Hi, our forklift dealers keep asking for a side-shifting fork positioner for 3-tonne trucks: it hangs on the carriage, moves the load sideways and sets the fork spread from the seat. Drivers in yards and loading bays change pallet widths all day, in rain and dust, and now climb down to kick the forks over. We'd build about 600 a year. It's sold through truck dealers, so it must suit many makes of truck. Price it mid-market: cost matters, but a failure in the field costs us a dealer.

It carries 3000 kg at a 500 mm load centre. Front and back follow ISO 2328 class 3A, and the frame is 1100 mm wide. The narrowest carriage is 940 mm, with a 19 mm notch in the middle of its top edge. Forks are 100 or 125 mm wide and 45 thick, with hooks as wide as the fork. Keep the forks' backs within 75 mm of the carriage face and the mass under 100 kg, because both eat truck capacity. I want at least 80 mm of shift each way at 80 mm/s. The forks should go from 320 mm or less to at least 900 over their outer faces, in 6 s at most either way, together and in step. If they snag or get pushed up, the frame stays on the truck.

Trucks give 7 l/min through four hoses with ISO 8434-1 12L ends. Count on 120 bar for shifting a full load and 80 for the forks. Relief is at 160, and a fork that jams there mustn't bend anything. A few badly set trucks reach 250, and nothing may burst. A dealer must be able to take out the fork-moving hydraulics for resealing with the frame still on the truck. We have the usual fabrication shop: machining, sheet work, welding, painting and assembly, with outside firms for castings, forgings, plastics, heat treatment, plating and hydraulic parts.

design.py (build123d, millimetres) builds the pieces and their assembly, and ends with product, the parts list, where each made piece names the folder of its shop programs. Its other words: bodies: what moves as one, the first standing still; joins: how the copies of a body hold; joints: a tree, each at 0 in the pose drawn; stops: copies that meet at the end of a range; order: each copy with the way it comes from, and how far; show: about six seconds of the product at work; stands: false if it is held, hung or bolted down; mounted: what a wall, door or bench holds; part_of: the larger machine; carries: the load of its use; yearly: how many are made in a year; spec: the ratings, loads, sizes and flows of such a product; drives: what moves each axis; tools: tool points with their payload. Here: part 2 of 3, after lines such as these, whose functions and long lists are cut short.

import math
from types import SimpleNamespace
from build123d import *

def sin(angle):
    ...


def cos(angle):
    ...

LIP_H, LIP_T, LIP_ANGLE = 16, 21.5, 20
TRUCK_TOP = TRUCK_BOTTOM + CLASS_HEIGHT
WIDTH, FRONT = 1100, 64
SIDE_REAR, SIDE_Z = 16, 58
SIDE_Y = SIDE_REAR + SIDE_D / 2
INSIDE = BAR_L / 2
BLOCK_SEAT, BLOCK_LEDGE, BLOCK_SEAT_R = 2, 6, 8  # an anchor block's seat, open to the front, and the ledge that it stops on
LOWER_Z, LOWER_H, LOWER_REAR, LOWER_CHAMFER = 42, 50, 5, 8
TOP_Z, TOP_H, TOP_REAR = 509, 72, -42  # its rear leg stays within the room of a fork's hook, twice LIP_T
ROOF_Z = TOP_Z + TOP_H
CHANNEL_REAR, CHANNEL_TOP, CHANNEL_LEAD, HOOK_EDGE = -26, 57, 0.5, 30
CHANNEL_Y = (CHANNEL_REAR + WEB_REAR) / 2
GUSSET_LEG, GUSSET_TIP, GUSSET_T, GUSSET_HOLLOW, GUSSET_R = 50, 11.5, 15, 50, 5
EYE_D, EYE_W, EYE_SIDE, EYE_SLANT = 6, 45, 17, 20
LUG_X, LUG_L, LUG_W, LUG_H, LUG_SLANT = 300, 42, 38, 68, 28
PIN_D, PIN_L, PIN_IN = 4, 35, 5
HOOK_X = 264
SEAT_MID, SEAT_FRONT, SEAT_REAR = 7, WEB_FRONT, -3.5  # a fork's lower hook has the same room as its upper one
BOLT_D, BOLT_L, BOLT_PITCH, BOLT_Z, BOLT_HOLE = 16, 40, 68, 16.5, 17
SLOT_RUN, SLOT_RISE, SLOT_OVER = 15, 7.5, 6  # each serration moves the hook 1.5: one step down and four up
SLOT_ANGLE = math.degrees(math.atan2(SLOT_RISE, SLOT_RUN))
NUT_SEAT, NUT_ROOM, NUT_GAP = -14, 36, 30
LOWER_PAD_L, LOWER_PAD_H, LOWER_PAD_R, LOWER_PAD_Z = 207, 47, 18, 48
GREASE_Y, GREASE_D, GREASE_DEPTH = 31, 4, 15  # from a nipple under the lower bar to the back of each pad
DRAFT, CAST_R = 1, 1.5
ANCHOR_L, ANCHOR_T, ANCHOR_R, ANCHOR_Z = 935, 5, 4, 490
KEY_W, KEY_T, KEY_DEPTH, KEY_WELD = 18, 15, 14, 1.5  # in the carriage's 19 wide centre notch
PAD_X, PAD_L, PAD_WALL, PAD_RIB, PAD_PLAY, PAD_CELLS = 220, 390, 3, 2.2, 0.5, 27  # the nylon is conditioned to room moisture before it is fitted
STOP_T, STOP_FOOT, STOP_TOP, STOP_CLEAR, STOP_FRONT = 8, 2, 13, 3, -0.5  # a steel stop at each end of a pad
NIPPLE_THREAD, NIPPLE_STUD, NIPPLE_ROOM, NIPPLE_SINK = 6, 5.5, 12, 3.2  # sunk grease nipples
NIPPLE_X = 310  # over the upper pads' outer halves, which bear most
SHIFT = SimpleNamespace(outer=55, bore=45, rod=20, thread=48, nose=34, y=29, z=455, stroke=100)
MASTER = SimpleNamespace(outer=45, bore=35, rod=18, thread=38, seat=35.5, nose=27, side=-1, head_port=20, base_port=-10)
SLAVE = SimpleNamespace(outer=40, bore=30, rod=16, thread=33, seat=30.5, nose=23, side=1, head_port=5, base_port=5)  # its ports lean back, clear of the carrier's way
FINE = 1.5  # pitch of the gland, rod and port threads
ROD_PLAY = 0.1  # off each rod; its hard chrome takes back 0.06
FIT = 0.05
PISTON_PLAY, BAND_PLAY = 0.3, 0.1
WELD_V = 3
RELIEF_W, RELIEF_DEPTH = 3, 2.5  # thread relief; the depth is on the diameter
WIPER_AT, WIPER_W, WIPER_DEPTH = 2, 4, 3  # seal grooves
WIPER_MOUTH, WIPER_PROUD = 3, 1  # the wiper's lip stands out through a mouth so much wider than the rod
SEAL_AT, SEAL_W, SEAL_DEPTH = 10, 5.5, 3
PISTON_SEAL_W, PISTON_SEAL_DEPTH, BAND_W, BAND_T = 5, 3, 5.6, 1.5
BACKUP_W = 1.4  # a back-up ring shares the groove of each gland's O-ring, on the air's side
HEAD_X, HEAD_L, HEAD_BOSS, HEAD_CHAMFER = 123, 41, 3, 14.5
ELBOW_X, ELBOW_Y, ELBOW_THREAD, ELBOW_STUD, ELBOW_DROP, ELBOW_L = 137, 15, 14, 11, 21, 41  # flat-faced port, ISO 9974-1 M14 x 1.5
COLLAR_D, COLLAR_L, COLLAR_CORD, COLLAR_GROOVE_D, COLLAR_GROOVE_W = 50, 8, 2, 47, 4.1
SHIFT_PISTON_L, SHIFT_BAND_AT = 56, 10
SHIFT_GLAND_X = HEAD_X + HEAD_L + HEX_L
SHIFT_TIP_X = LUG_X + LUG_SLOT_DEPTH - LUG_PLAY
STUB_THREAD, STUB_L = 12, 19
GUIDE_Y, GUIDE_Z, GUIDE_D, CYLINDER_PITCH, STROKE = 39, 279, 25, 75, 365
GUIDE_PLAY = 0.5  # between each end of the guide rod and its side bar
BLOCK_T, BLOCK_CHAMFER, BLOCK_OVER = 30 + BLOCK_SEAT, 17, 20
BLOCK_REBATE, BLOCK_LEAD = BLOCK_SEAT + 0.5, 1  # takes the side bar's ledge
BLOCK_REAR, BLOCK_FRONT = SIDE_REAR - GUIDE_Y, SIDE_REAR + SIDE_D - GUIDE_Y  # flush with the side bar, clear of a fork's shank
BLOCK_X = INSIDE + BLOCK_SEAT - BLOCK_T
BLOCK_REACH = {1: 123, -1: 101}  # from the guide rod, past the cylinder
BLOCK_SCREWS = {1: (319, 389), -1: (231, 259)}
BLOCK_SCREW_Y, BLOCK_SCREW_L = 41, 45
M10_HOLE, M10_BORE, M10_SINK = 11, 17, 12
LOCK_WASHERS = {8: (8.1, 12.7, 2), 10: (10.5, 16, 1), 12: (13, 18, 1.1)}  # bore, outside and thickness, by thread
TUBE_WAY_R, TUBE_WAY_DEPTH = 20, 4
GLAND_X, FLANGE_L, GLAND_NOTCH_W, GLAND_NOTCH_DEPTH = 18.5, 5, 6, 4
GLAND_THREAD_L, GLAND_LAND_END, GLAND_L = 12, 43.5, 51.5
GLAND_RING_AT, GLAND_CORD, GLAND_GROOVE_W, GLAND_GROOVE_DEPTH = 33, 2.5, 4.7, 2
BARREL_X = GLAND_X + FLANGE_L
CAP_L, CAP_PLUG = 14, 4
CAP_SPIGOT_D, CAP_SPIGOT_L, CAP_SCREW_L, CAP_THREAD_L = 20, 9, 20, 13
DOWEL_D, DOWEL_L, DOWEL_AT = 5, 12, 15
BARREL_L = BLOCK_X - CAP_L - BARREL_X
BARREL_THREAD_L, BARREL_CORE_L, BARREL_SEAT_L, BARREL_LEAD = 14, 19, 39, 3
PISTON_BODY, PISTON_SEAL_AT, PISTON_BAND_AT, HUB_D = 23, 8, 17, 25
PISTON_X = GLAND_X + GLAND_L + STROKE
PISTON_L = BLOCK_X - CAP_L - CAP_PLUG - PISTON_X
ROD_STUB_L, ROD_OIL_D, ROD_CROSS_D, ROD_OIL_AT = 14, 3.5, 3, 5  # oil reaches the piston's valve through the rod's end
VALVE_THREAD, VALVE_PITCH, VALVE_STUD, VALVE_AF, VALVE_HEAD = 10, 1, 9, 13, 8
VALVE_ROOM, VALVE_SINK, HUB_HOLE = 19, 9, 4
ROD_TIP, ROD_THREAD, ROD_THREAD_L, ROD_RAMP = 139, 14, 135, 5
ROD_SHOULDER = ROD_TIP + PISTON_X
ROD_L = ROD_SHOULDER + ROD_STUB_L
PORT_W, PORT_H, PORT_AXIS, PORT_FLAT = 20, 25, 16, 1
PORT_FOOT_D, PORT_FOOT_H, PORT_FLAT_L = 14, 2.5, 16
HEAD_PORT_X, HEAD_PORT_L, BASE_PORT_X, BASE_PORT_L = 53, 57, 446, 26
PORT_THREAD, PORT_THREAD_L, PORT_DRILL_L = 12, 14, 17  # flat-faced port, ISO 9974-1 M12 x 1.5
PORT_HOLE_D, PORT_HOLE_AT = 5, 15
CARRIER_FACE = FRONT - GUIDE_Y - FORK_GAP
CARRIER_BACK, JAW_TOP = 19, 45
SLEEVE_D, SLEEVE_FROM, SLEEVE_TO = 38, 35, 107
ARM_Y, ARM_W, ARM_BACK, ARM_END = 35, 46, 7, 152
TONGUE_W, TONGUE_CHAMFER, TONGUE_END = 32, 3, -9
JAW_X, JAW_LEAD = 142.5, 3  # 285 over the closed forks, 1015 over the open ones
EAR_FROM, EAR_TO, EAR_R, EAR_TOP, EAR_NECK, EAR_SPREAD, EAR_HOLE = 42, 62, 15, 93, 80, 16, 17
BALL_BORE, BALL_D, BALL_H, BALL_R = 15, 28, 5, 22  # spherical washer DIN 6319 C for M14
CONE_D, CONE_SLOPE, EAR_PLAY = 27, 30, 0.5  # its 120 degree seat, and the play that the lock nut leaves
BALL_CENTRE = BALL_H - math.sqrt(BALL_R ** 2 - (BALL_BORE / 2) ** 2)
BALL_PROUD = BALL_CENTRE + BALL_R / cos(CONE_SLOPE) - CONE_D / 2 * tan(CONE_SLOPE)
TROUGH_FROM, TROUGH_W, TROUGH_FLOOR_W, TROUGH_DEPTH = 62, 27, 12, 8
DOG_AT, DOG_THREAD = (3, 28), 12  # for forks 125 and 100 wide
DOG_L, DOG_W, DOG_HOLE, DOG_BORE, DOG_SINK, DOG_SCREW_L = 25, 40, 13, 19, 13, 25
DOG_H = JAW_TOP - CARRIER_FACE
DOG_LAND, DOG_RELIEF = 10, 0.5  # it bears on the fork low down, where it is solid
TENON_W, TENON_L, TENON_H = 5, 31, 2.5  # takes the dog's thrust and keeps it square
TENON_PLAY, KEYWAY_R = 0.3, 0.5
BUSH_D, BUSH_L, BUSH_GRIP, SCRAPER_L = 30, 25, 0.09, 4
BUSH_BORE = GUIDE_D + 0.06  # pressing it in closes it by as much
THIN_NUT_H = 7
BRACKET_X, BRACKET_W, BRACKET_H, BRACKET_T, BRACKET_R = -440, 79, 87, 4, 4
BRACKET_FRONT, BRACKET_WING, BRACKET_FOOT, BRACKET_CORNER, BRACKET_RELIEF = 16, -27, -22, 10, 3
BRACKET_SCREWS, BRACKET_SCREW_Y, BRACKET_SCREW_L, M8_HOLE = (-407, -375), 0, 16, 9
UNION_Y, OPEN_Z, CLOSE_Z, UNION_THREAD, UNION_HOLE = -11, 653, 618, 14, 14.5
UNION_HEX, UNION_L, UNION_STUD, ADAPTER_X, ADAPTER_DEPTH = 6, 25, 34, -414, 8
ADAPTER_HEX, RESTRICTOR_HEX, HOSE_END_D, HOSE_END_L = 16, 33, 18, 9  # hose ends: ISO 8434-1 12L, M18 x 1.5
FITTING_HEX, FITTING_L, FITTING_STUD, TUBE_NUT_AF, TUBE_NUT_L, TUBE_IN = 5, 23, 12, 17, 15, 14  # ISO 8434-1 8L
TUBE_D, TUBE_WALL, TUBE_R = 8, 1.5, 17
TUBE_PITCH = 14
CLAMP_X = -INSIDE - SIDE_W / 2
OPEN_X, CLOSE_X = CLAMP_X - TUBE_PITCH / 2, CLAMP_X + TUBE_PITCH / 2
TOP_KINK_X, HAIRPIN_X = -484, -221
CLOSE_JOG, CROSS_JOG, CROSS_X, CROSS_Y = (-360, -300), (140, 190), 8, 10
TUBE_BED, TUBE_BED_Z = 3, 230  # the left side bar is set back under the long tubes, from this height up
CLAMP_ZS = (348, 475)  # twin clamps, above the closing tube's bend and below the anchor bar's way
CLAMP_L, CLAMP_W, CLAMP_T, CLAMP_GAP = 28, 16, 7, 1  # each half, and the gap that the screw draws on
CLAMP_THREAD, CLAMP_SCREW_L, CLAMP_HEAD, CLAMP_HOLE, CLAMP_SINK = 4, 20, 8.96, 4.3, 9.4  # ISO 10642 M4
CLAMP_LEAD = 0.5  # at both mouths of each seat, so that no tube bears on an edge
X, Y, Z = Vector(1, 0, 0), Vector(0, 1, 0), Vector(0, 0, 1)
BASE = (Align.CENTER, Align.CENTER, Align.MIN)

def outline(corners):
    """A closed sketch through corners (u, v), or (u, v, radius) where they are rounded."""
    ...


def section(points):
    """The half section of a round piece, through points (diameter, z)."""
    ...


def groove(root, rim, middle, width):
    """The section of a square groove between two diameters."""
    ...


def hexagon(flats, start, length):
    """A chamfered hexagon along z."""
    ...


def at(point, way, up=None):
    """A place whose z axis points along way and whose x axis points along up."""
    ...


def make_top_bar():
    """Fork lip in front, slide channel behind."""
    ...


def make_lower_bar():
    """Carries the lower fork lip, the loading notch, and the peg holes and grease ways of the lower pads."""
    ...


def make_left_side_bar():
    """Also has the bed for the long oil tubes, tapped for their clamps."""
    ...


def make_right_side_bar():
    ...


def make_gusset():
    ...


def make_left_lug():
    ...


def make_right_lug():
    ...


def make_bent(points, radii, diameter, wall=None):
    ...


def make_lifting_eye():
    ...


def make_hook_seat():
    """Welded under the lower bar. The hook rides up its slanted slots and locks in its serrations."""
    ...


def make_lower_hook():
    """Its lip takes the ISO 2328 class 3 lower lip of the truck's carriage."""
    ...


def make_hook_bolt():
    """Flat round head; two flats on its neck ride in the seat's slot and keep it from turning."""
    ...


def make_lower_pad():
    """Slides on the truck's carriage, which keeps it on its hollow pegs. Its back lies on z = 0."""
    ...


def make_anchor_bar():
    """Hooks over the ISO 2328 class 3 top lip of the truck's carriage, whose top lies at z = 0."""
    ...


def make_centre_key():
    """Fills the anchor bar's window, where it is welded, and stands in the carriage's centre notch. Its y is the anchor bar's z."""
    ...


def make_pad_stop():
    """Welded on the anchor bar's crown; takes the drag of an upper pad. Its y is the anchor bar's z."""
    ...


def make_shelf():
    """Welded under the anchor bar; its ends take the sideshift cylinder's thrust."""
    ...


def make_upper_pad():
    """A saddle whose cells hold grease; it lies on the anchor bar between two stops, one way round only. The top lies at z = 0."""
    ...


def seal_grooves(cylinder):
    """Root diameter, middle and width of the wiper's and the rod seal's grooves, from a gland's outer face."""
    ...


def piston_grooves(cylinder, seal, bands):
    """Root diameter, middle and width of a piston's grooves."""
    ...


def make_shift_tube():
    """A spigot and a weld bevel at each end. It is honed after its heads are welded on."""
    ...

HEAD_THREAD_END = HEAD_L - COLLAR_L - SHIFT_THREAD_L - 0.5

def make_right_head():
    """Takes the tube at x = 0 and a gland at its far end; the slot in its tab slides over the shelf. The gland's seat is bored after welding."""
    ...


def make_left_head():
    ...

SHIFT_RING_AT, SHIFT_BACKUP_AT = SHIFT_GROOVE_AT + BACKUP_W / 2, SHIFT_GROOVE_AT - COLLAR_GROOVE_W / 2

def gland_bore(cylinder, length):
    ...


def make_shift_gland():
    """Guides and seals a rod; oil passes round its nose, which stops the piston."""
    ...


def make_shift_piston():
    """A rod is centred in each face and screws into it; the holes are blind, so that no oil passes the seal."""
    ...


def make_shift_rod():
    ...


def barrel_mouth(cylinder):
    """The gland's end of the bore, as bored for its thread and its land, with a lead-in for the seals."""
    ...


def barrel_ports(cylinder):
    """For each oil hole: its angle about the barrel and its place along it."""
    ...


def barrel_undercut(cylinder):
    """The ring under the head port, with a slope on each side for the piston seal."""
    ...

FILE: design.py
def make_barrel(cylinder):
    """Threaded for its gland, with a flat under each port block. It is honed after the blocks are welded on; no hole lies in the seal's track."""
    outer, thread = cylinder.outer, cylinder.thread
    mouth = barrel_mouth(cylinder)
    bore = [mouth[0], (thread, 0.3), (thread, BARREL_THREAD_L), (thread - FINE, BARREL_THREAD_L), *mouth[2:-1], *barrel_undercut(cylinder), (cylinder.bore, BARREL_L)]
    with BuildPart() as part:
        revolve(section(bore + [(outer - 2 * WELD_V, BARREL_L), (outer, BARREL_L - WELD_V), (outer, 0.5), (outer - 1, 0)]), Axis.Z)
        for angle, z in barrel_ports(cylinder):
            way = X.rotate(Axis.Z, angle)
            with Locations(at(way * (outer / 2 - PORT_FLAT) + Z * z, way)):
                Box(PORT_FLAT_L, PORT_W, 2 * PORT_FLAT, align=BASE, mode=Mode.SUBTRACT)
                Hole(PORT_HOLE_D / 2, cylinder.bore / 2)
    return part.part


def make_master_barrel():
    return make_barrel(MASTER)


def make_slave_barrel():
    return make_barrel(SLAVE)


def cap_ends(cylinder):
    """The spigot's end and the plug's end of a base cap, each from its tip to the full diameter."""
    outer, plug, spigot = cylinder.outer, cylinder.bore - FIT, CAP_SPIGOT_D - FIT
    return ([(spigot - 2, -CAP_SPIGOT_L), (spigot, 1 - CAP_SPIGOT_L), (spigot, 0), (outer - 1, 0), (outer, 0.5)],
            [(plug - 1, CAP_L + CAP_PLUG), (plug, CAP_L + CAP_PLUG - 0.5), (plug, CAP_L), (outer - 2 * WELD_V, CAP_L), (outer, CAP_L - WELD_V)])


def make_cap(cylinder):
    """Welded into the barrel; a spigot, a dowel and a screw hold it on its anchor block, which lies at z = 0."""
    spigot, plug = cap_ends(cylinder)
    with BuildPart() as part:
        revolve(section([(0, -CAP_SPIGOT_L), *spigot, *reversed(plug), (0, CAP_L + CAP_PLUG)]), Axis.Z)
        with Locations(at((0, 0, -CAP_SPIGOT_L), -Z)):
            Hole(10 / 2, CAP_THREAD_L)
            Hole(8.5 / 2, CAP_THREAD_L + 4)
        with Locations(at((DOWEL_AT, 0, 0), -Z)):
            Hole(DOWEL_D / 2 + 0.05, DOWEL_L / 2)
    return part.part


def make_master_cap():
    return make_cap(MASTER)


def make_slave_cap():
    return make_cap(SLAVE)


def make_port_block(length):
    """Its port face lies at z = 0. Its round foot, at x = 0, is projection welded to the barrel."""
    with BuildPart() as part:
        with Locations((PORT_H, 0, 0)):
            Box(PORT_H - PORT_FOOT_H, PORT_W, length, align=(Align.MAX, Align.CENTER, Align.MIN))
        with Locations(at((0, 0, PORT_HOLE_AT), X)):
            Cylinder(PORT_FOOT_D / 2, PORT_FOOT_H, align=BASE)
        with Locations(at((PORT_AXIS, 0, 0), -Z)):
            Hole(PORT_THREAD / 2, PORT_THREAD_L)
            Hole((PORT_THREAD - FINE) / 2, PORT_DRILL_L)
        with Locations(at((0, 0, PORT_HOLE_AT), -X)):
            Hole(PORT_HOLE_D / 2, PORT_AXIS)
    return part.part


def make_head_port_block():
    return make_port_block(HEAD_PORT_L)


def make_base_port_block():
    return make_port_block(BASE_PORT_L)


GLAND_GROOVE_AT = GLAND_RING_AT - BACKUP_W / 2
GLAND_BACKUP_AT = GLAND_GROOVE_AT - GLAND_GROOVE_W / 2


def gland_shape(cylinder):
    land, end = cylinder.seat - FIT, FLANGE_L + GLAND_THREAD_L
    return [(cylinder.outer - 2, 0), (cylinder.outer - 1, 0.5), (cylinder.outer - 1, FLANGE_L), (cylinder.thread, FLANGE_L), (cylinder.thread, end - 1.5), (land, end),
            (land, GLAND_LAND_END - 2), (land - 1.5, GLAND_LAND_END), (cylinder.nose, GLAND_LAND_END), (cylinder.nose, GLAND_L - 0.5), (cylinder.nose - 1, GLAND_L)]


def gland_grooves(cylinder):
    return [(cylinder.seat - 2 * GLAND_GROOVE_DEPTH, GLAND_GROOVE_AT, GLAND_GROOVE_W), (cylinder.thread - RELIEF_DEPTH, FLANGE_L + RELIEF_W / 2, RELIEF_W)]


def make_gland(cylinder):
    """Screwed in by four spanner notches; its nose stops the piston at full opening."""
    with BuildPart() as part:
        revolve(section(gland_shape(cylinder) + gland_bore(cylinder, GLAND_L)), Axis.Z)
        for root, middle, width in gland_grooves(cylinder):
            revolve(groove(root, cylinder.outer, middle, width), Axis.Z, mode=Mode.SUBTRACT)
        for root, middle, width in seal_grooves(cylinder):
            revolve(groove(root, 0, middle, width), Axis.Z, mode=Mode.SUBTRACT)
        with BuildSketch():
            with PolarLocations(cylinder.outer / 2, 4, start_angle=45):
                SlotOverall(2 * GLAND_NOTCH_DEPTH, GLAND_NOTCH_W)
        extrude(amount=FLANGE_L, mode=Mode.SUBTRACT)
    return part.part


def make_master_gland():
    return make_gland(MASTER)


def make_slave_gland():
    return make_gland(SLAVE)


PISTON_TAP_L, PISTON_DRILL_L = ROD_STUB_L + 2.3, ROD_STUB_L + 4.6
VALVE_AT = PISTON_L - VALVE_SINK
HUB_HOLE_AT = PISTON_L - VALVE_SINK / 2


def piston_shape(cylinder):
    d = cylinder.bore - PISTON_PLAY
    return [(d - 1, 0), (d, 0.5), (d, PISTON_BODY - 0.5), (d - 1, PISTON_BODY), (HUB_D, PISTON_BODY), (HUB_D, PISTON_L - 0.5), (HUB_D - 1, PISTON_L)]


def make_piston(cylinder):
    """Screws onto its rod. Its hub holds a relief valve, and stops on the base cap."""
    with BuildPart() as part:
        revolve(section([(0, 0), *piston_shape(cylinder), (0, PISTON_L)]), Axis.Z)
        for root, middle, width in piston_grooves(cylinder, PISTON_SEAL_AT, [PISTON_BAND_AT]):
            revolve(groove(root, cylinder.bore, middle, width), Axis.Z, mode=Mode.SUBTRACT)
        with Locations(at((0, 0, 0), -Z)):
            CounterSinkHole(STUB_THREAD / 2, STUB_THREAD / 2 + 0.3, PISTON_TAP_L, 90)
            Hole((STUB_THREAD - FINE) / 2, PISTON_DRILL_L)
        with Locations((0, 0, PISTON_L)):
            CounterBoreHole(VALVE_THREAD / 2, VALVE_ROOM / 2, VALVE_SINK)
        with Locations(at((0, 0, HUB_HOLE_AT), X)):
            Hole(HUB_HOLE / 2)
    return part.part


def make_master_piston():
    return make_piston(MASTER)


def make_slave_piston():
    return make_piston(SLAVE)


ROD_GROOVES = [(ROD_THREAD - RELIEF_DEPTH, ROD_THREAD_L - RELIEF_W / 2, RELIEF_W), (STUB_THREAD - RELIEF_DEPTH, ROD_SHOULDER + RELIEF_W / 2, RELIEF_W)]
ROD_NECK = [(ROD_THREAD, ROD_THREAD_L - RELIEF_W - ROD_RAMP), (ROD_THREAD - RELIEF_DEPTH, ROD_THREAD_L - RELIEF_W)]
ROD_OIL_L = ROD_STUB_L + ROD_OIL_AT + ROD_OIL_D / 2


def rod_ends(cylinder):
    """The carrier's end and the piston's end of a rod, each from its tip to the full diameter."""
    rod = cylinder.rod - ROD_PLAY
    return ([(ROD_THREAD - 2, 0), (ROD_THREAD, 1), (ROD_THREAD, ROD_THREAD_L), (rod, ROD_THREAD_L + 3)],
            [(STUB_THREAD - 2, ROD_L), (STUB_THREAD, ROD_L - 1), (STUB_THREAD, ROD_SHOULDER), (rod, ROD_SHOULDER)])


def make_rod(cylinder):
    """Its nuts are set so that the carrier stops 3 short of the side bar at full stroke. Its inner end is drilled for the piston's valve."""
    outer, inner = rod_ends(cylinder)
    with BuildPart() as part:
        revolve(section([(0, 0), *outer, *reversed(inner), (0, ROD_L)]), Axis.Z)
        for root, middle, width in ROD_GROOVES:
            revolve(groove(root, cylinder.rod, middle, width), Axis.Z, mode=Mode.SUBTRACT)
        revolve(section([*ROD_NECK, (ROD_THREAD, ROD_NECK[1][1])]), Axis.Z, mode=Mode.SUBTRACT)
        with Locations((0, 0, ROD_L)):
            Hole(ROD_OIL_D / 2, ROD_OIL_L)
        with Locations(at((cylinder.rod / 2, 0, ROD_SHOULDER - ROD_OIL_AT), X)):
            Hole(ROD_CROSS_D / 2, cylinder.rod / 2)
    return part.part


def make_master_rod():
    return make_rod(MASTER)


def make_slave_rod():
    return make_rod(SLAVE)


def axis_of(cylinder, x):
    """The point of a positioning cylinder's axis at x from the middle, toward its base."""
    return Vector(cylinder.side * x, GUIDE_Y, GUIDE_Z + cylinder.side * CYLINDER_PITCH)


def port_way(cylinder, angle):
    """From a cylinder's axis toward the guide rod, leaning back by angle."""
    return Vector(0, -sin(angle), -cylinder.side * cos(angle))


def port(cylinder, x, angle, height=PORT_AXIS):
    return axis_of(cylinder, x) + port_way(cylinder, angle) * (cylinder.outer / 2 - PORT_FLAT + height)


# ================================================================ guide and fork carriers
GUIDE_TIP = BLOCK_X + BLOCK_T - GUIDE_PLAY
GUIDE_END = [(GUIDE_D - 2, GUIDE_TIP), (GUIDE_D - ROD_PLAY, GUIDE_TIP - 2)]


def make_guide_rod():
    """Runs through both anchor blocks at its full diameter: they hold its ends straight when a fork sticks."""
    with BuildPart() as part:
        end = [(0, GUIDE_TIP), *GUIDE_END]
        revolve(section(end + [(d, -z) for d, z in reversed(end)]), Axis.Z)
    return part.part


def block_outline(side):
    """An anchor block about the guide rod: u forward, v toward its cylinder. The bevel lets the other carrier's arm pass."""
    reach = BLOCK_REACH[side]
    return outline([(BLOCK_REAR, -BLOCK_OVER), (BLOCK_FRONT - BLOCK_CHAMFER, -BLOCK_OVER), (BLOCK_FRONT, BLOCK_CHAMFER - BLOCK_OVER), (BLOCK_FRONT, reach), (BLOCK_REAR, reach)])


def block_screws(side):
    return [(BLOCK_SCREW_Y - GUIDE_Y, side * (z - GUIDE_Z)) for z in BLOCK_SCREWS[side]]


BASE_FITTING = port(MASTER, BASE_PORT_X, MASTER.base_port)
TUBE_WAY = Vector(BLOCK_REAR + TUBE_WAY_DEPTH - TUBE_WAY_R, GUIDE_Z - BASE_FITTING.Z, 0)  # a scallop where the opening tube passes


def make_anchor_block(side):
    """Holds one end of the guide rod and one cylinder's base. Its inner face lies at z = 0."""
    with BuildPart() as part:
        extrude(block_outline(side), amount=BLOCK_T, dir=Z)
        with Locations((BLOCK_REAR, 0, BLOCK_T)):
            Box(2 * BLOCK_LEDGE, 2 * BLOCK_REACH[side], 2 * BLOCK_REBATE, mode=Mode.SUBTRACT)
        chamfer(part.edges().group_by(Axis.Z)[-1].sort_by(Axis.X)[0], BLOCK_LEAD)
        with Locations(at((0, 0, 0), -Z)):
            CounterSinkHole(GUIDE_D / 2, GUIDE_D / 2 + 0.5, BLOCK_T, 90)
        with Locations(at((0, CYLINDER_PITCH, 0), -Z)):
            CounterSinkHole(CAP_SPIGOT_D / 2, CAP_SPIGOT_D / 2 + 0.5, CAP_SPIGOT_L + 1, 90)
        with Locations((0, CYLINDER_PITCH, BLOCK_T)):
            CounterBoreHole(M10_HOLE / 2, M10_BORE / 2, M10_SINK + BLOCK_SEAT)
        with Locations(at((DOWEL_AT, CYLINDER_PITCH, 0), -Z)):
            Hole(DOWEL_D / 2, DOWEL_L / 2 + 1)
        with Locations(*[(u, v, BLOCK_T) for u, v in block_screws(side)]):
            Hole(10 / 2)
        if side == MASTER.side:
            with Locations(TUBE_WAY):
                Cylinder(TUBE_WAY_R, BLOCK_T, align=BASE, mode=Mode.SUBTRACT)
    return part.part


def make_left_anchor_block():
    return make_anchor_block(-1)


def make_right_anchor_block():
    return make_anchor_block(1)


def rib(width, bevel):
    """A section across the carrier's arm or tongue, from the plate to the back, whose edges are bevelled."""
    half, knee = width / 2, ARM_BACK + bevel
    flank = [(half, CARRIER_FACE), (half, knee), (half - bevel, ARM_BACK)]
    return outline([(ARM_Y - y, z) for y, z in flank] + [(ARM_Y + y, z) for y, z in reversed(flank)])

def make_carrier_casting():
    r, arm, tongue = SLEEVE_D / 2, ARM_W / 2, TONGUE_W / 2
    with BuildPart() as part:
        with BuildSketch(Plane.XY.offset(CARRIER_BACK)):
            add(outline([(SLEEVE_FROM, -r), (SLEEVE_TO, -r), (SLEEVE_TO, ARM_Y - arm, 10), (ARM_END, ARM_Y - arm), (ARM_END, ARM_Y + arm), (EAR_TO + EAR_SPREAD - 2, ARM_Y + arm, 14),
                         (EAR_TO, EAR_NECK), (EAR_TO, EAR_TOP), (EAR_FROM, EAR_TOP), (EAR_FROM, EAR_NECK), (EAR_FROM - EAR_SPREAD, ARM_Y + tongue, 14),
                         (TONGUE_END, ARM_Y + tongue), (TONGUE_END, ARM_Y - tongue), (SLEEVE_FROM, ARM_Y - tongue, 6)]))
        extrude(amount=CARRIER_FACE - CARRIER_BACK)
        extrude(Plane.YZ.offset(TONGUE_END) * rib(TONGUE_W, TONGUE_CHAMFER), amount=EAR_FROM - TONGUE_END, dir=X)
        extrude(Plane.YZ.offset(EAR_FROM) * rib(ARM_W, CARRIER_BACK - ARM_BACK), amount=ARM_END - EAR_FROM, dir=X)
        with BuildSketch(Plane.YZ.offset(SLEEVE_FROM)):
            Circle(r)
            add(outline([(-r, 0), (r, 0), (r, ARM_BACK, 2 * CAST_R), (ARM_Y, ARM_BACK), (ARM_Y, CARRIER_BACK), (-r, CARRIER_BACK)]))
        extrude(amount=SLEEVE_TO - SLEEVE_FROM)
        with BuildSketch(Plane.YZ.offset(EAR_FROM)):
            with Locations((CYLINDER_PITCH, 0)):
                Circle(EAR_R)
            Polygon((CYLINDER_PITCH + EAR_R, 0), (EAR_TOP, CARRIER_BACK), (ARM_Y + tongue / 2, CARRIER_BACK), (ARM_Y + tongue / 2, ARM_BACK), (CYLINDER_PITCH - EAR_R, 0), align=None)
        extrude(amount=EAR_TO - EAR_FROM)
        with BuildSketch(Plane.XZ.offset(-ARM_Y)):
            add(outline([(SLEEVE_TO, CARRIER_BACK), (ARM_END, CARRIER_BACK), (ARM_END, JAW_TOP), (JAW_X + JAW_LEAD, JAW_TOP), (JAW_X, JAW_TOP - JAW_LEAD), (JAW_X, CARRIER_FACE, CAST_R), (SLEEVE_TO, CARRIER_FACE)]))
        extrude(amount=arm, both=True)
        roots = part.edges().filter_by(Plane.YZ).filter_by_position(Axis.Z, ARM_BACK + TONGUE_CHAMFER, CARRIER_BACK + FIT).filter_by_position(Axis.X, 0, EAR_TO + FIT)  # of tongue and ear
        fillet([edge for edge in roots if edge.is_interior], CAST_R)
        with BuildPart(mode=Mode.SUBTRACT) as trough:
            with BuildSketch(Plane.YZ.offset(TROUGH_FROM)):
                floor = CARRIER_FACE - TROUGH_DEPTH
                Polygon((ARM_Y - TROUGH_W / 2, CARRIER_FACE), (ARM_Y - TROUGH_FLOOR_W / 2, floor), (ARM_Y + TROUGH_FLOOR_W / 2, floor), (ARM_Y + TROUGH_W / 2, CARRIER_FACE), align=None)
            extrude(amount=JAW_X - CAST_R - TROUGH_FROM)
            fillet(trough.edges().sort_by(Axis.Z)[:-4], CAST_R)
    return part.part


TENON_AT = (DOG_L - TENON_W) / 2
KEYWAY_W, KEYWAY_DEPTH = TENON_W + TENON_PLAY, TENON_H + KEYWAY_R


def keyway(x):
    """For the tenon of a dog whose screw stands at x; the play is on the flank that takes no thrust."""
    with BuildSketch(Plane.XY.offset(CARRIER_FACE)) as sketch:
        with Locations((x + TENON_AT + TENON_PLAY / 2, ARM_Y)):
            SlotCenterToCenter(TENON_L + TENON_PLAY, KEYWAY_W, rotation=90)
    return sketch.sketch


def make_fork_carrier():
    """Slides on the guide rod behind a fork's shank, which stands between its jaw and its dog."""
    with BuildPart() as part:
        add(make_carrier_casting())
        with Locations(at((SLEEVE_FROM, 0, 0), -X)):
            Hole(BUSH_D / 2, SLEEVE_TO - SLEEVE_FROM)
        with Locations(at((EAR_FROM, CYLINDER_PITCH, 0), -X), at((EAR_TO, CYLINDER_PITCH, 0), X)):
            CounterSinkHole(EAR_HOLE / 2, CONE_D / 2, (EAR_TO - EAR_FROM) / 2, 180 - 2 * CONE_SLOPE)
        with Locations(*[(x, ARM_Y, CARRIER_FACE) for x in DOG_AT]):
            Hole(DOG_THREAD / 2)
        with BuildPart(mode=Mode.SUBTRACT) as keyways:
            for x in DOG_AT:
                extrude(keyway(x), amount=-KEYWAY_DEPTH)
            fillet(keyways.edges().group_by(Axis.Z)[0], KEYWAY_R)
    return part.part


def make_fork_dog():
    """Pushes the fork outward with its +x face. The tenon takes the thrust, and the screw holds it down."""
    with BuildPart() as part:
        Box(DOG_L, DOG_W, DOG_H, align=BASE)
        with Locations((DOG_L / 2, 0, DOG_LAND)):
            Box(2 * DOG_RELIEF, DOG_W, DOG_H, align=BASE, mode=Mode.SUBTRACT)
        chamfer(part.edges().group_by(Axis.Z)[-1], 0.5)
        with Locations((TENON_AT, 0, -TENON_H)):
            Box(TENON_W, TENON_L, TENON_H, align=BASE)
        with Locations((0, 0, DOG_H)):
            CounterBoreHole(DOG_HOLE / 2, DOG_BORE / 2, DOG_SINK)
    return part.part


# ================================================================ oil lines
BRACKET_BEND = BRACKET_R + BRACKET_T


def angle_section(length, way):
    """A bend that leaves the bracket's front plate, and the flange that runs back from it."""
    with BuildSketch() as sketch:
        add(outline([(0, -length), (BRACKET_T, -length), (BRACKET_T, -BRACKET_T, BRACKET_R), (BRACKET_BEND + 1, -BRACKET_T), (BRACKET_BEND + 1, 0), (0, 0, BRACKET_BEND)]))
    return way * sketch.sketch


def make_union_bracket():
    """Guards the hose ends from the front and carries the two bulkhead unions. Its front lies at y = 0."""
    start = BRACKET_BEND + BRACKET_RELIEF
    with BuildPart() as part:
        with BuildSketch(Plane.XZ):
            add(outline([(BRACKET_BEND, BRACKET_BEND), (BRACKET_W, BRACKET_BEND), (BRACKET_W, BRACKET_H, BRACKET_CORNER), (BRACKET_BEND, BRACKET_H)]))
        extrude(amount=BRACKET_T)
        extrude(angle_section(BRACKET_FRONT - BRACKET_WING, Plane.XY.offset(start)), amount=BRACKET_H - start, dir=Z)
        extrude(angle_section(BRACKET_FRONT - BRACKET_FOOT, Plane(origin=(0, 0, 0), x_dir=Z, z_dir=-X)), amount=BRACKET_W, dir=X)
        with BuildSketch(Plane.XZ):
            with Locations((0, BRACKET_BEND + BRACKET_RELIEF / 2)):
                SlotCenterToCenter(2 * (BRACKET_BEND + 1), BRACKET_RELIEF)
        extrude(amount=BRACKET_T, mode=Mode.SUBTRACT)
        with Locations(*[at((0, UNION_Y - BRACKET_FRONT, z - ROOF_Z), -X) for z in (OPEN_Z, CLOSE_Z)]):
            Hole(UNION_HOLE / 2, BRACKET_T)
        with Locations(*[(x - BRACKET_X, BRACKET_SCREW_Y - BRACKET_FRONT, BRACKET_T) for x in BRACKET_SCREWS]):
            Hole(M8_HOLE / 2, BRACKET_T)
    return part.part


TUBE_Y = BASE_FITTING.Y - 2 * TUBE_R  # the long tubes run down just behind the side bar
TUBE_STOP = FITTING_L - TUBE_IN
UNION_STOP_X = BRACKET_X - UNION_L + TUBE_IN
MASTER_OUT = port(MASTER, HEAD_PORT_X - TUBE_STOP, MASTER.head_port)
SLAVE_IN = port(SLAVE, BASE_PORT_X - TUBE_STOP, SLAVE.base_port)
SLAVE_OUT = port(SLAVE, HEAD_PORT_X - TUBE_STOP, SLAVE.head_port)
OPENING_ROUTE = [Vector(p) for p in [(UNION_STOP_X, UNION_Y, OPEN_Z), (TOP_KINK_X, UNION_Y, OPEN_Z), (OPEN_X, TUBE_Y, OPEN_Z), (OPEN_X, TUBE_Y, BASE_FITTING.Z),
                                     (HAIRPIN_X, TUBE_Y, BASE_FITTING.Z), (HAIRPIN_X, BASE_FITTING.Y, BASE_FITTING.Z), BASE_FITTING + X * TUBE_STOP]]
CLOSING_ROUTE = [Vector(p) for p in [(UNION_STOP_X, UNION_Y, CLOSE_Z), (TOP_KINK_X, UNION_Y, CLOSE_Z), (CLOSE_X, TUBE_Y, CLOSE_Z), (CLOSE_X, TUBE_Y, SLAVE_OUT.Z),
                                     (CLOSE_JOG[0], TUBE_Y, SLAVE_OUT.Z), (CLOSE_JOG[1], SLAVE_OUT.Y, SLAVE_OUT.Z), SLAVE_OUT]]
CROSSOVER_ROUTE = [Vector(p) for p in [MASTER_OUT, (CROSS_X, MASTER_OUT.Y, MASTER_OUT.Z), (CROSS_X, CROSS_Y, SLAVE_IN.Z),
                                       (CROSS_JOG[0], CROSS_Y, SLAVE_IN.Z), (CROSS_JOG[1], SLAVE_IN.Y, SLAVE_IN.Z), SLAVE_IN]]


def from_start(route):
    return [point - route[0] for point in route]


def make_tube(route):
    return make_bent(from_start(route), [TUBE_R] * len(route), TUBE_D, TUBE_WALL)


def make_opening_tube():
    """From the upper union to the master's base."""
    return make_tube(OPENING_ROUTE)


def make_closing_tube():
    """From the lower union to the slave's head."""
    return make_tube(CLOSING_ROUTE)


def make_crossover_tube():
    """From the master's head to the slave's base."""
    return make_tube(CROSSOVER_ROUTE)


CLAMP_AXIS = CLAMP_T + CLAMP_GAP / 2


def make_clamp_half():
    """Two of them grip both long tubes and hold them off the side bar. Its back lies on z = 0."""
    with BuildPart() as part:
        Box(CLAMP_L, CLAMP_W, CLAMP_T, align=BASE)
        with BuildSketch(Plane.XZ):
            with Locations((-TUBE_PITCH / 2, CLAMP_AXIS), (TUBE_PITCH / 2, CLAMP_AXIS)):
                Circle(TUBE_D / 2)
        extrude(amount=CLAMP_W / 2, both=True, mode=Mode.SUBTRACT)
        chamfer(part.edges().filter_by(GeomType.CIRCLE), CLAMP_LEAD)
        with Locations(at((0, 0, 0), -Z)):
            CounterSinkHole(CLAMP_HOLE / 2, CLAMP_SINK / 2, CLAMP_T, 90)
    return part.part


# ================================================================ bought parts
def make_screw(d, length, head, key):
    """ISO 4762 socket cap screw."""
    with BuildPart() as part:
        revolve(section([(0, -length), (d - 1.2, -length), (d, 0.6 - length), (d, 0), (head, 0), (head, 0.9 * d), (head - 0.2 * d, d), (0, d)]), Axis.Z)
        with BuildSketch(Plane.XY.offset(d)):
            RegularPolygon(key / 2, 6, major_radius=False)
        extrude(amount=-0.55 * d, mode=Mode.SUBTRACT)
    return part.part


def make_countersunk_screw(d, length, head, key):
    """ISO 10642 countersunk socket screw; the top of its head lies on z = 0."""
    with BuildPart() as part:
        revolve(section([(0, -length), (0.8 * d, -length), (d, 0.1 * d - length), (d, (d - head) / 2), (head, 0), (0, 0)]), Axis.Z)
        with BuildSketch():
            RegularPolygon(key / 2, 6, major_radius=False)
        extrude(amount=-0.4 * d, mode=Mode.SUBTRACT)
    return part.part


def make_nut(d, flats, height, overall=None):
    """A hexagon nut; with overall, it has the collar of a nylon insert."""
    with BuildPart() as part:
        add(hexagon(flats, 0, height))
        if overall:
            revolve(section([(0, height), (0.94 * flats, height), (0.94 * flats, overall - 1.5), (0.8 * flats, overall), (0, overall)]), Axis.Z)
        Hole(d / 2)
    return part.part


def make_pin(d, length, bore=0):
    with BuildPart() as part:
        revolve(section([(bore, 0), (d - 1, 0), (d, 0.5), (d, length - 0.5), (d - 1, length), (bore, length)]), Axis.Z)
    return part.part


def make_bush():
    """Self-lubricating bush on the ISO 4379 diameters 25 and 30, drawn before it is pressed in."""
    with BuildPart() as part:
        Cylinder((BUSH_D + BUSH_GRIP) / 2, BUSH_L, align=BASE)
        Hole(BUSH_BORE / 2)
        chamfer(part.edges().filter_by(GeomType.CIRCLE), 0.5)
    return part.part


def make_piston_valve():
    """Relief cartridge, drawn shut; it lets oil in at its stud, which points to -z, and out at its head."""
    with BuildPart() as part:
        add(hexagon(VALVE_AF, 0, VALVE_HEAD))
        revolve(section([(0, -VALVE_STUD), (VALVE_THREAD - 1.2, -VALVE_STUD), (VALVE_THREAD, 0.6 - VALVE_STUD), (VALVE_THREAD, 0), (0, 0)]), Axis.Z)
        with Locations((0, 0, VALVE_HEAD), at((0, 0, -VALVE_STUD), -Z)):
            Hole(ROD_OIL_D / 2, ROD_OIL_D)
    return part.part


def make_grease_nipple():
    """DIN 3405 funnel nipple."""
    with BuildPart() as part:
        add(hexagon(7, 0, 3))
        Cylinder(NIPPLE_THREAD / 2, NIPPLE_STUD, align=(Align.CENTER, Align.CENTER, Align.MAX))
        with Locations((0, 0, 1.5)):
            Cone(1, 2.5, 1.5, align=BASE, mode=Mode.SUBTRACT)
    return part.part


def make_tube_fitting(stud, stud_l, flats, hex_l, length):
    """ISO 8434-1 8L cutting-ring fitting with its nut; the stud points to -z."""
    with BuildPart() as part:
        revolve(section([(0, -stud_l), (stud - 1.5, -stud_l), (stud, 0.8 - stud_l), (stud, 0), (13, 0), (13, length - 1), (0, length - 1)]), Axis.Z)
        add(hexagon(flats, 0, hex_l))
        add(hexagon(TUBE_NUT_AF, length - TUBE_NUT_L, TUBE_NUT_L))
        Hole(TUBE_D / 2 - TUBE_WALL)
        with Locations((0, 0, length)):
            Hole(TUBE_D / 2, TUBE_IN)
    return part.part


def hose_end(start):
    """ISO 8434-1 12L male end with its 24 degree cone."""
    end = start + HOSE_END_L
    return section([(0, start), (HOSE_END_D - 2.5, start), (HOSE_END_D - 2.5, start + 1.5), (HOSE_END_D, start + 2.5), (HOSE_END_D, end - 1), (HOSE_END_D - 2, end), (14.3, end), (12, end - 5.5), (0, end - 5.5)])


def make_adapter(flats, length):
    """Screws onto a bulkhead union and takes the truck's hose."""
    with BuildPart() as part:
        add(hexagon(flats, 0, length))
        revolve(hose_end(length), Axis.Z)
        with Locations(at((0, 0, 0), -Z)):
            CounterBoreHole(7 / 2, UNION_THREAD / 2, ADAPTER_DEPTH)
    return part.part


def make_elbow():
    """Adjustable stud elbow with a hose adapter on its nose, which points along x."""
    nut_from, nut_to = 16, ELBOW_L - HOSE_END_L - 2
    nose = Plane(origin=(0, 0, ELBOW_DROP), x_dir=Z, z_dir=X)
    with BuildPart() as part:
        revolve(section([(0, -ELBOW_STUD), (ELBOW_THREAD, -ELBOW_STUD), (ELBOW_THREAD, 1), (11, 1), (11, ELBOW_DROP), (0, ELBOW_DROP)]), Axis.Z)
        add(hexagon(17, 0, 7))
        with Locations((0, 0, ELBOW_DROP - 1)):
            Box(14, 14, 16)
        with Locations(nose.location):
            Cylinder(13 / 2, ELBOW_L - HOSE_END_L, align=BASE)
            add(hexagon(22, nut_from, nut_to - nut_from))
        revolve(nose * hose_end(ELBOW_L - HOSE_END_L), Axis(nose.origin, X))
        with Locations(nose.location):
            Cylinder(6 / 2, ELBOW_L, align=BASE, mode=Mode.SUBTRACT)
        with Locations((0, 0, ELBOW_DROP + 3.5)):
            Cylinder(7 / 2, ELBOW_DROP + ELBOW_STUD + 4, align=(Align.CENTER, Align.CENTER, Align.MAX), mode=Mode.SUBTRACT)
    return part.part


def make_ring(points):
    with BuildPart() as part:
        revolve(section(points), Axis.Z)
    return part.part


def make_lock_washer(thread):
    """Drawn pressed flat."""
    bore, outside, thickness = LOCK_WASHERS[thread]
    return make_ring([(bore, 0), (outside, 0), (outside, thickness), (bore, thickness)])


def make_spherical_washer():
    """Its flat back lies on z = 0."""
    with BuildPart() as part:
        Cylinder(BALL_D / 2, BALL_H, align=BASE)
        with Locations((0, 0, BALL_CENTRE)):
            Sphere(BALL_R, mode=Mode.INTERSECT)
        Hole(BALL_BORE / 2)
    return part.part


def make_o_ring(bore, cord):
    with BuildPart() as part:
        Torus((bore + cord) / 2, cord / 2)
    return part.part


def make_backup_ring(root, seat):
    """Endless; it fills the groove's depth and keeps the O-ring out of the gap between gland and seat."""
    return make_ring([(root, 0), (seat, 0), (seat, BACKUP_W), (root, BACKUP_W)])


def make_wiper(cylinder):
    """Drawn free, like all the seals; its lip stands out of the gland."""
    rod, root, neck, tip = cylinder.rod, cylinder.rod + 2 * WIPER_DEPTH, cylinder.rod + WIPER_MOUTH - 0.2, -WIPER_AT - WIPER_PROUD
    return make_ring([(rod - 0.9, tip), (rod + 1, tip), (neck, tip + 1.5), (neck, 0.1), (root, 0.1), (root, WIPER_W - 0.1), (rod + 0.6, WIPER_W - 0.1), (rod + 0.6, tip + 2), (rod - 0.9, tip + 0.7)])


def make_rod_seal(cylinder):
    """A U-cup whose lips look toward the oil."""
    rod, root, length = cylinder.rod, cylinder.rod + 2 * SEAL_DEPTH, SEAL_W - 0.5
    return make_ring([(rod + 0.2, 0), (root, 0), (root, length), (root - 2, length), (rod + SEAL_DEPTH, length - 2), (rod + 2, length), (rod - 0.9, length), (rod - 0.9, length - 1)])


def make_piston_seal(cylinder):
    bore, root, half = cylinder.bore, cylinder.bore - 2 * PISTON_SEAL_DEPTH, PISTON_SEAL_W / 2 - 0.3
    return make_ring([(root, -half), (bore - 1.5, -half), (bore + 1, -1), (bore + 1, 1), (bore - 1.5, half), (root, half)])


def make_wear_band(cylinder):
    """A strip with an open joint."""
    with BuildPart() as part:
        revolve(groove(cylinder.bore - BAND_PLAY - 2 * BAND_T, cylinder.bore - BAND_PLAY, 0, BAND_W - 0.2), Axis.Z, 355)
    return part.part


def make_scraper():
    return make_ring([(GUIDE_D - 0.7, 0), (BUSH_D + BUSH_GRIP, 0), (BUSH_D + BUSH_GRIP, SCRAPER_L), (GUIDE_D + 2, SCRAPER_L), (GUIDE_D + 2, 1.5), (GUIDE_D - 0.7, 0.8)])


# ================================================================ places
SIDES = (-1, 1)  # left, right, as seen from the truck
CYLINDERS = (MASTER, SLAVE)
SHIFT_MIDDLE = Vector(0, SHIFT.y, SHIFT.z)


def on_shift(side, x):
    """On the sideshift axis, x from the middle, looking inward."""
    return at(SHIFT_MIDDLE + X * side * x, -side * X)


def on_cylinder(cylinder, x, way=1):
    """On a positioning cylinder's axis, looking toward its base (way 1) or away from it."""
    return at(axis_of(cylinder, x), way * cylinder.side * X, port_way(cylinder, cylinder.head_port))


def on_port(cylinder, x, angle):
    return at(port(cylinder, x, angle, 0), cylinder.side * X, port_way(cylinder, angle))


def on_carrier(cylinder):
    return at((0, GUIDE_Y, GUIDE_Z), Y, -cylinder.side * X)


def port_blocks(cylinder):
    return ((HEAD_PORT_X, cylinder.head_port), (BASE_PORT_X, cylinder.base_port))


BOLT_XS = [side * HOOK_X + SLOT_RUN / 2 + way * BOLT_PITCH / 2 for side in SIDES for way in SIDES]
LUG_Z = TOP_Z - LUG_H
SLEEVE_ENDS = ((SLEEVE_FROM, 1), (SLEEVE_TO, -1))
STOP_XS = [side * PAD_X + way * (PAD_L / 2 + PAD_PLAY + STOP_T / 2) for side in SIDES for way in SIDES]
NUT_INNER, NUT_OUTER = EAR_FROM - BALL_PROUD, EAR_TO + BALL_PROUD + EAR_PLAY
BLOCK_SCREW_SEATS = [at((s * (WIDTH / 2 - M10_SINK), BLOCK_SCREW_Y, z), s * X) for s in SIDES for z in BLOCK_SCREWS[s]]
CAP_SCREW_SEATS = [on_cylinder(c, INSIDE - M10_SINK) for c in CYLINDERS]
DOG_SCREW_SEATS = [on_carrier(c) * Location((DOG_AT[0], ARM_Y, JAW_TOP - DOG_SINK)) for c in CYLINDERS]
BRACKET_SCREW_SEATS = [Location((x, BRACKET_SCREW_Y, ROOF_Z + BRACKET_T)) for x in BRACKET_SCREWS]
CLAMP_FOOT_Y = SIDE_REAR + TUBE_BED
CLAMP_BACK_Y = CLAMP_FOOT_Y - 2 * CLAMP_AXIS
OVER_WASHER = {thread: Pos(0, 0, sizes[2]) for thread, sizes in LOCK_WASHERS.items()}

if __name__ == "__main__":
    gusset, seat, hook, lower_pad, upper_pad = make_gusset(), make_hook_seat(), make_lower_hook(), make_lower_pad(), make_upper_pad()
    hook_bolt, hook_nut, nipple, spring_pin = make_hook_bolt(), make_nut(BOLT_D, 24, 11, 16), make_grease_nipple(), make_pin(PIN_D, PIN_L, 2.4)
    shift_gland, shift_rod, elbow = make_shift_gland(), make_shift_rod(), make_elbow()
    shift_wiper, shift_rod_seal, shift_band, shift_ring = make_wiper(SHIFT), make_rod_seal(SHIFT), make_wear_band(SHIFT), make_o_ring(COLLAR_GROOVE_D, COLLAR_CORD)
    shift_backup = make_backup_ring(COLLAR_GROOVE_D, COLLAR_D)
    head_block, base_block, fitting = make_head_port_block(), make_base_port_block(), make_tube_fitting(PORT_THREAD, FITTING_STUD, 17, FITTING_HEX, FITTING_L)
    carrier, dog, bush, scraper = make_fork_carrier(), make_fork_dog(), make_bush(), make_scraper()
    piston_valve, dowel = make_piston_valve(), make_pin(DOWEL_D, DOWEL_L)
    thin_nut, rod_nut = make_nut(ROD_THREAD, 21, THIN_NUT_H), make_nut(ROD_THREAD, 21, 12.8, 17)
    block_screw, cap_screw = make_screw(10, BLOCK_SCREW_L, 16, 8), make_screw(10, CAP_SCREW_L, 16, 8)
    dog_screw, bracket_screw = make_screw(DOG_THREAD, DOG_SCREW_L, 18, 10), make_screw(8, BRACKET_SCREW_L, 13, 6)
    washer_8, washer_10, washer_12, spherical_washer, pad_stop = make_lock_washer(8), make_lock_washer(10), make_lock_washer(DOG_THREAD), make_spherical_washer(), make_pad_stop()
    union = make_tube_fitting(UNION_THREAD, UNION_STUD, 19, UNION_HEX, UNION_L)
    clamp_half, clamp_screw = make_clamp_half(), make_countersunk_screw(CLAMP_THREAD, CLAMP_SCREW_L, CLAMP_HEAD, 2.5)
    assembly = Compound(children=[
        Location((0, 0, TRUCK_TOP)) * make_anchor_bar(),  # Anchor bar-1
        at((-KEY_W / 2, 0, TRUCK_TOP), X, Y) * make_centre_key(),  # Centre key-1
        *[at((x - STOP_T / 2, 0, TRUCK_TOP), X, Y) * pad_stop for x in STOP_XS],  # Pad stop
        Location((0, 0, ANCHOR_Z)) * make_shelf(),  # Shelf-1
        *[Location((s * PAD_X, 0, TOP_Z + CHANNEL_TOP)) * upper_pad for s in SIDES],  # Upper pad
        on_shift(1, 0) * make_shift_tube(),  # Shift tube-1
        Location(SHIFT_MIDDLE - X * HEAD_X) * make_left_head(),  # Left head-1
        Location(SHIFT_MIDDLE + X * HEAD_X) * make_right_head(),  # Right head-1
        *[on_shift(s, SHIFT_GLAND_X) * Rot(0, 0, 15 - 15 * s) * shift_gland for s in SIDES],  # Shift gland
        *[on_shift(s, SHIFT_GLAND_X - WIPER_AT) * shift_wiper for s in SIDES],  # Shift wiper
        *[on_shift(s, SHIFT_GLAND_X - SEAL_AT) * shift_rod_seal for s in SIDES],  # Shift rod seal
        *[on_shift(s, SHIFT_GLAND_X - SHIFT_RING_AT) * shift_ring for s in SIDES],  # Shift gland O-ring
        *[on_shift(s, SHIFT_GLAND_X - SHIFT_BACKUP_AT) * shift_backup for s in SIDES],  # Shift back-up ring
        *[at(SHIFT_MIDDLE + Vector(s * ELBOW_X, ELBOW_Y, -SHIFT.outer / 2), -Z, -s * X) * elbow for s in SIDES],  # Elbow
        on_shift(1, 0) * make_shift_piston(),  # Shift piston-1
        on_shift(1, 0) * make_piston_seal(SHIFT),  # Shift piston seal-1
        *[on_shift(s, SHIFT_BAND_AT) * shift_band for s in SIDES],  # Shift wear band
        *[on_shift(s, SHIFT_TIP_X) * shift_rod for s in SIDES],  # Shift rod
        Location((0, 0, TOP_Z)) * make_top_bar(),  # Top bar-1
        Location((0, 0, LOWER_Z)) * make_lower_bar(),  # Lower bar-1
        Location((-INSIDE, SIDE_Y, SIDE_Z)) * make_left_side_bar(),  # Left side bar-1
        Location((INSIDE, SIDE_Y, SIDE_Z)) * make_right_side_bar(),  # Right side bar-1
        *[at((s * INSIDE, SIDE_Y - s * up * GUSSET_T / 2, z), s * up * Y, -s * X) * gusset for z, up in ((LOWER_Z + LOWER_H, 1), (TOP_Z, -1)) for s in SIDES],  # Gusset
        Location((-LUG_X, SHIFT.y, LUG_Z)) * make_left_lug(),  # Left thrust lug-1
        Location((LUG_X, SHIFT.y, LUG_Z)) * make_right_lug(),  # Right thrust lug-1
        *[at((s * (LUG_X + PIN_IN), SHIFT.y - PIN_L / 2, LUG_Z + PIN_IN), Y) * spring_pin for s in SIDES],  # Spring pin
        Location((0, 0, ROOF_Z + EYE_D / 2)) * make_lifting_eye(),  # Lifting eye-1
        *[Location((s * NIPPLE_X, CHANNEL_Y, ROOF_Z - NIPPLE_SINK)) * nipple for s in SIDES],  # Grease nipple
        *[at((s * HOOK_X, GREASE_Y, LOWER_Z + LIP_H + NIPPLE_SINK), -Z) * nipple for s in SIDES],  # Grease nipple
        *[Location((s * HOOK_X, 0, 0)) * seat for s in SIDES],  # Hook seat
        *[Location((s * HOOK_X + SLOT_RUN / 2, 0, 0)) * hook for s in SIDES],  # Lower hook
        *[at((x, SEAT_MID, BOLT_Z), Y, (cos(SLOT_ANGLE), 0, -sin(SLOT_ANGLE))) * hook_bolt for x in BOLT_XS],  # Hook bolt
        *[at((x, NUT_SEAT, BOLT_Z), -Y) * hook_nut for x in BOLT_XS],  # Hook nut

        *[at((s * HOOK_X, LOWER_REAR, LOWER_PAD_Z), -Y, X) * lower_pad for s in SIDES],  # Lower pad
        at((0, GUIDE_Y, GUIDE_Z), X) * make_guide_rod(),  # Guide rod-1
        at((-BLOCK_X, GUIDE_Y, GUIDE_Z), -X, Y) * make_left_anchor_block(),  # Left anchor block-1
        at((BLOCK_X, GUIDE_Y, GUIDE_Z), X, Y) * make_right_anchor_block(),  # Right anchor block-1
        *[place * washer_10 for place in BLOCK_SCREW_SEATS + CAP_SCREW_SEATS],  # Lock washer M10
        *[place * OVER_WASHER[10] * block_screw for place in BLOCK_SCREW_SEATS],  # Block screw
        *[place * OVER_WASHER[10] * cap_screw for place in CAP_SCREW_SEATS],  # Cap screw
        *[at(axis_of(c, BLOCK_X - DOWEL_L / 2 + 1) + Y * DOWEL_AT, c.side * X) * dowel for c in CYLINDERS],  # Dowel
        on_cylinder(MASTER, BARREL_X) * make_master_barrel(),  # Master barrel-1
        on_cylinder(SLAVE, BARREL_X) * make_slave_barrel(),  # Slave barrel-1
        at(axis_of(MASTER, BLOCK_X), X, Y) * make_master_cap(),  # Master cap-1
        at(axis_of(SLAVE, BLOCK_X), -X, Y) * make_slave_cap(),  # Slave cap-1
        *[on_port(c, HEAD_PORT_X, c.head_port) * head_block for c in CYLINDERS],  # Head port block
        *[on_port(c, BASE_PORT_X, c.base_port) * base_block for c in CYLINDERS],  # Base port block
        *[at(port(c, x, angle), -c.side * X) * Rot(0, 0, 30) * fitting for c in CYLINDERS for x, angle in port_blocks(c)],  # Tube fitting
        on_cylinder(MASTER, GLAND_X) * make_master_gland(),  # Master gland-1
        on_cylinder(SLAVE, GLAND_X) * make_slave_gland(),  # Slave gland-1
        on_cylinder(MASTER, GLAND_X + WIPER_AT) * make_wiper(MASTER),  # Master wiper-1
        on_cylinder(SLAVE, GLAND_X + WIPER_AT) * make_wiper(SLAVE),  # Slave wiper-1
        on_cylinder(MASTER, GLAND_X + SEAL_AT) * make_rod_seal(MASTER),  # Master rod seal-1
        on_cylinder(SLAVE, GLAND_X + SEAL_AT) * make_rod_seal(SLAVE),  # Slave rod seal-1
        on_cylinder(MASTER, GLAND_X + GLAND_RING_AT) * make_o_ring(MASTER.seat - 2 * GLAND_GROOVE_DEPTH, GLAND_CORD),  # Master gland O-ring-1
        on_cylinder(SLAVE, GLAND_X + GLAND_RING_AT) * make_o_ring(SLAVE.seat - 2 * GLAND_GROOVE_DEPTH, GLAND_CORD),  # Slave gland O-ring-1
        on_cylinder(MASTER, GLAND_X + GLAND_BACKUP_AT) * make_backup_ring(MASTER.seat - 2 * GLAND_GROOVE_DEPTH, MASTER.seat),  # Master back-up ring-1
        on_cylinder(SLAVE, GLAND_X + GLAND_BACKUP_AT) * make_backup_ring(SLAVE.seat - 2 * GLAND_GROOVE_DEPTH, SLAVE.seat),  # Slave back-up ring-1
        on_cylinder(MASTER, -ROD_TIP) * make_master_rod(),  # Master rod-1
        on_cylinder(SLAVE, -ROD_TIP) * make_slave_rod(),  # Slave rod-1
        on_cylinder(MASTER, PISTON_X) * make_master_piston(),  # Master piston-1
        on_cylinder(SLAVE, PISTON_X) * make_slave_piston(),  # Slave piston-1
        on_cylinder(MASTER, PISTON_X + PISTON_SEAL_AT) * make_piston_seal(MASTER),  # Master piston seal-1
        on_cylinder(SLAVE, PISTON_X + PISTON_SEAL_AT) * make_piston_seal(SLAVE),  # Slave piston seal-1
        on_cylinder(MASTER, PISTON_X + PISTON_BAND_AT) * make_wear_band(MASTER),  # Master wear band-1
        on_cylinder(SLAVE, PISTON_X + PISTON_BAND_AT) * make_wear_band(SLAVE),  # Slave wear band-1
        *[on_cylinder(c, PISTON_X + VALVE_AT) * piston_valve for c in CYLINDERS],  # Piston valve
        *[on_carrier(c) * carrier for c in CYLINDERS],  # Fork carrier
        *[on_carrier(c) * at((x + way * SCRAPER_L, 0, 0), way * X) * bush for c in CYLINDERS for x, way in SLEEVE_ENDS],  # Bush
        *[on_carrier(c) * at((x, 0, 0), way * X) * scraper for c in CYLINDERS for x, way in SLEEVE_ENDS],  # Scraper
        *[on_carrier(c) * Location((DOG_AT[0], ARM_Y, CARRIER_FACE)) * dog for c in CYLINDERS],  # Fork dog
        *[place * washer_12 for place in DOG_SCREW_SEATS],  # Lock washer M12
        *[place * OVER_WASHER[DOG_THREAD] * dog_screw for place in DOG_SCREW_SEATS],  # Dog screw
        *[at(axis_of(c, -x), way * c.side * X) * spherical_washer for c in CYLINDERS for x, way in ((NUT_INNER, -1), (NUT_OUTER, 1))],  # Spherical washer
        *[at(axis_of(c, k * THIN_NUT_H - NUT_INNER), c.side * X) * thin_nut for c in CYLINDERS for k in (0, 1)],  # Thin nut
        *[at(axis_of(c, -NUT_OUTER), -c.side * X) * rod_nut for c in CYLINDERS],  # Rod nut
        Location(OPENING_ROUTE[0]) * make_opening_tube(),  # Opening tube-1
        Location(CLOSING_ROUTE[0]) * make_closing_tube(),  # Closing tube-1
        Location(CROSSOVER_ROUTE[0]) * make_crossover_tube(),  # Crossover tube-1
        *[at((CLAMP_X, y, z), way, X) * clamp_half for y, way in ((CLAMP_FOOT_Y, -Y), (CLAMP_BACK_Y, Y)) for z in CLAMP_ZS],  # Tube clamp half
        *[at((CLAMP_X, CLAMP_BACK_Y + (CLAMP_SINK - CLAMP_HEAD) / 2, z), -Y) * clamp_screw for z in CLAMP_ZS],  # Clamp screw
        Location((BRACKET_X, BRACKET_FRONT, ROOF_Z)) * make_union_bracket(),  # Union bracket-1
        *[place * washer_8 for place in BRACKET_SCREW_SEATS],  # Lock washer M8
        *[place * OVER_WASHER[8] * bracket_screw for place in BRACKET_SCREW_SEATS],  # Bracket screw
        *[at((BRACKET_X, UNION_Y, z), -X) * union for z in (OPEN_Z, CLOSE_Z)],  # Bulkhead union
        *[at((BRACKET_X + BRACKET_T, UNION_Y, z), X) * thin_nut for z in (OPEN_Z, CLOSE_Z)],  # Thin nut
        at((ADAPTER_X, UNION_Y, OPEN_Z), X) * make_adapter(22, ADAPTER_HEX),  # Hose adapter-1
        at((ADAPTER_X, UNION_Y, CLOSE_Z), X) * make_adapter(19, RESTRICTOR_HEX),  # Restrictor-1
    ])


# ================================================================ product
PAINT = "#262a29 paint"  # near-black
STEEL, ALLOY, BRIGHT = "structural steel S355", "alloy steel 42CrMo4", "zinc steel"
# 42CrMo4 bar is bought quenched and tempered.


def made(name, material=STEEL, finish=PAINT, **more):
    return {name: {"folder": name.lower().replace(" ", "_"), "material": material, "finish": finish, **more}}


def seal(name, grams, material="TPU"):
    return {"bought": name, "material": material, "finish": "black rubber", "grams": grams}


def backup_ring(root, seat):
    return seal(f"endless polyester elastomer back-up ring {root} x {seat} x {BACKUP_W}, 55 Shore D, 500 bar", 0.4, "TPE")


def steel(name, grams, *threads, finish=BRIGHT):
    return {"bought": name, "material": "steel", "finish": finish, "grams": grams, "threads": list(threads)}


def thread(male, d, pitch, start, end, way=Z, through=(0, 0, 0)):
    return {"male": male, "d": d, "pitch": pitch, "from": list(Vector(through) + way * start), "to": list(Vector(through) + way * end)}


def copies(name, *numbers):
    return [f"{name}-{n}" for n in numbers]


def put(names, way=None, travel=None, **more):
    step = {"put": [names] if isinstance(names, str) else names, **more}
    return {**step, "from": list(way), "travel": travel} if way else step


def head_threads(side):
    return [thread(False, SHIFT.thread, FINE, HEAD_L - COLLAR_L, HEAD_THREAD_END, side * X),
            thread(False, ELBOW_THREAD, FINE, 0, ELBOW_STUD + 2 * FINE, Z, (side * (ELBOW_X - HEAD_X), ELBOW_Y, -SHIFT.outer / 2))]
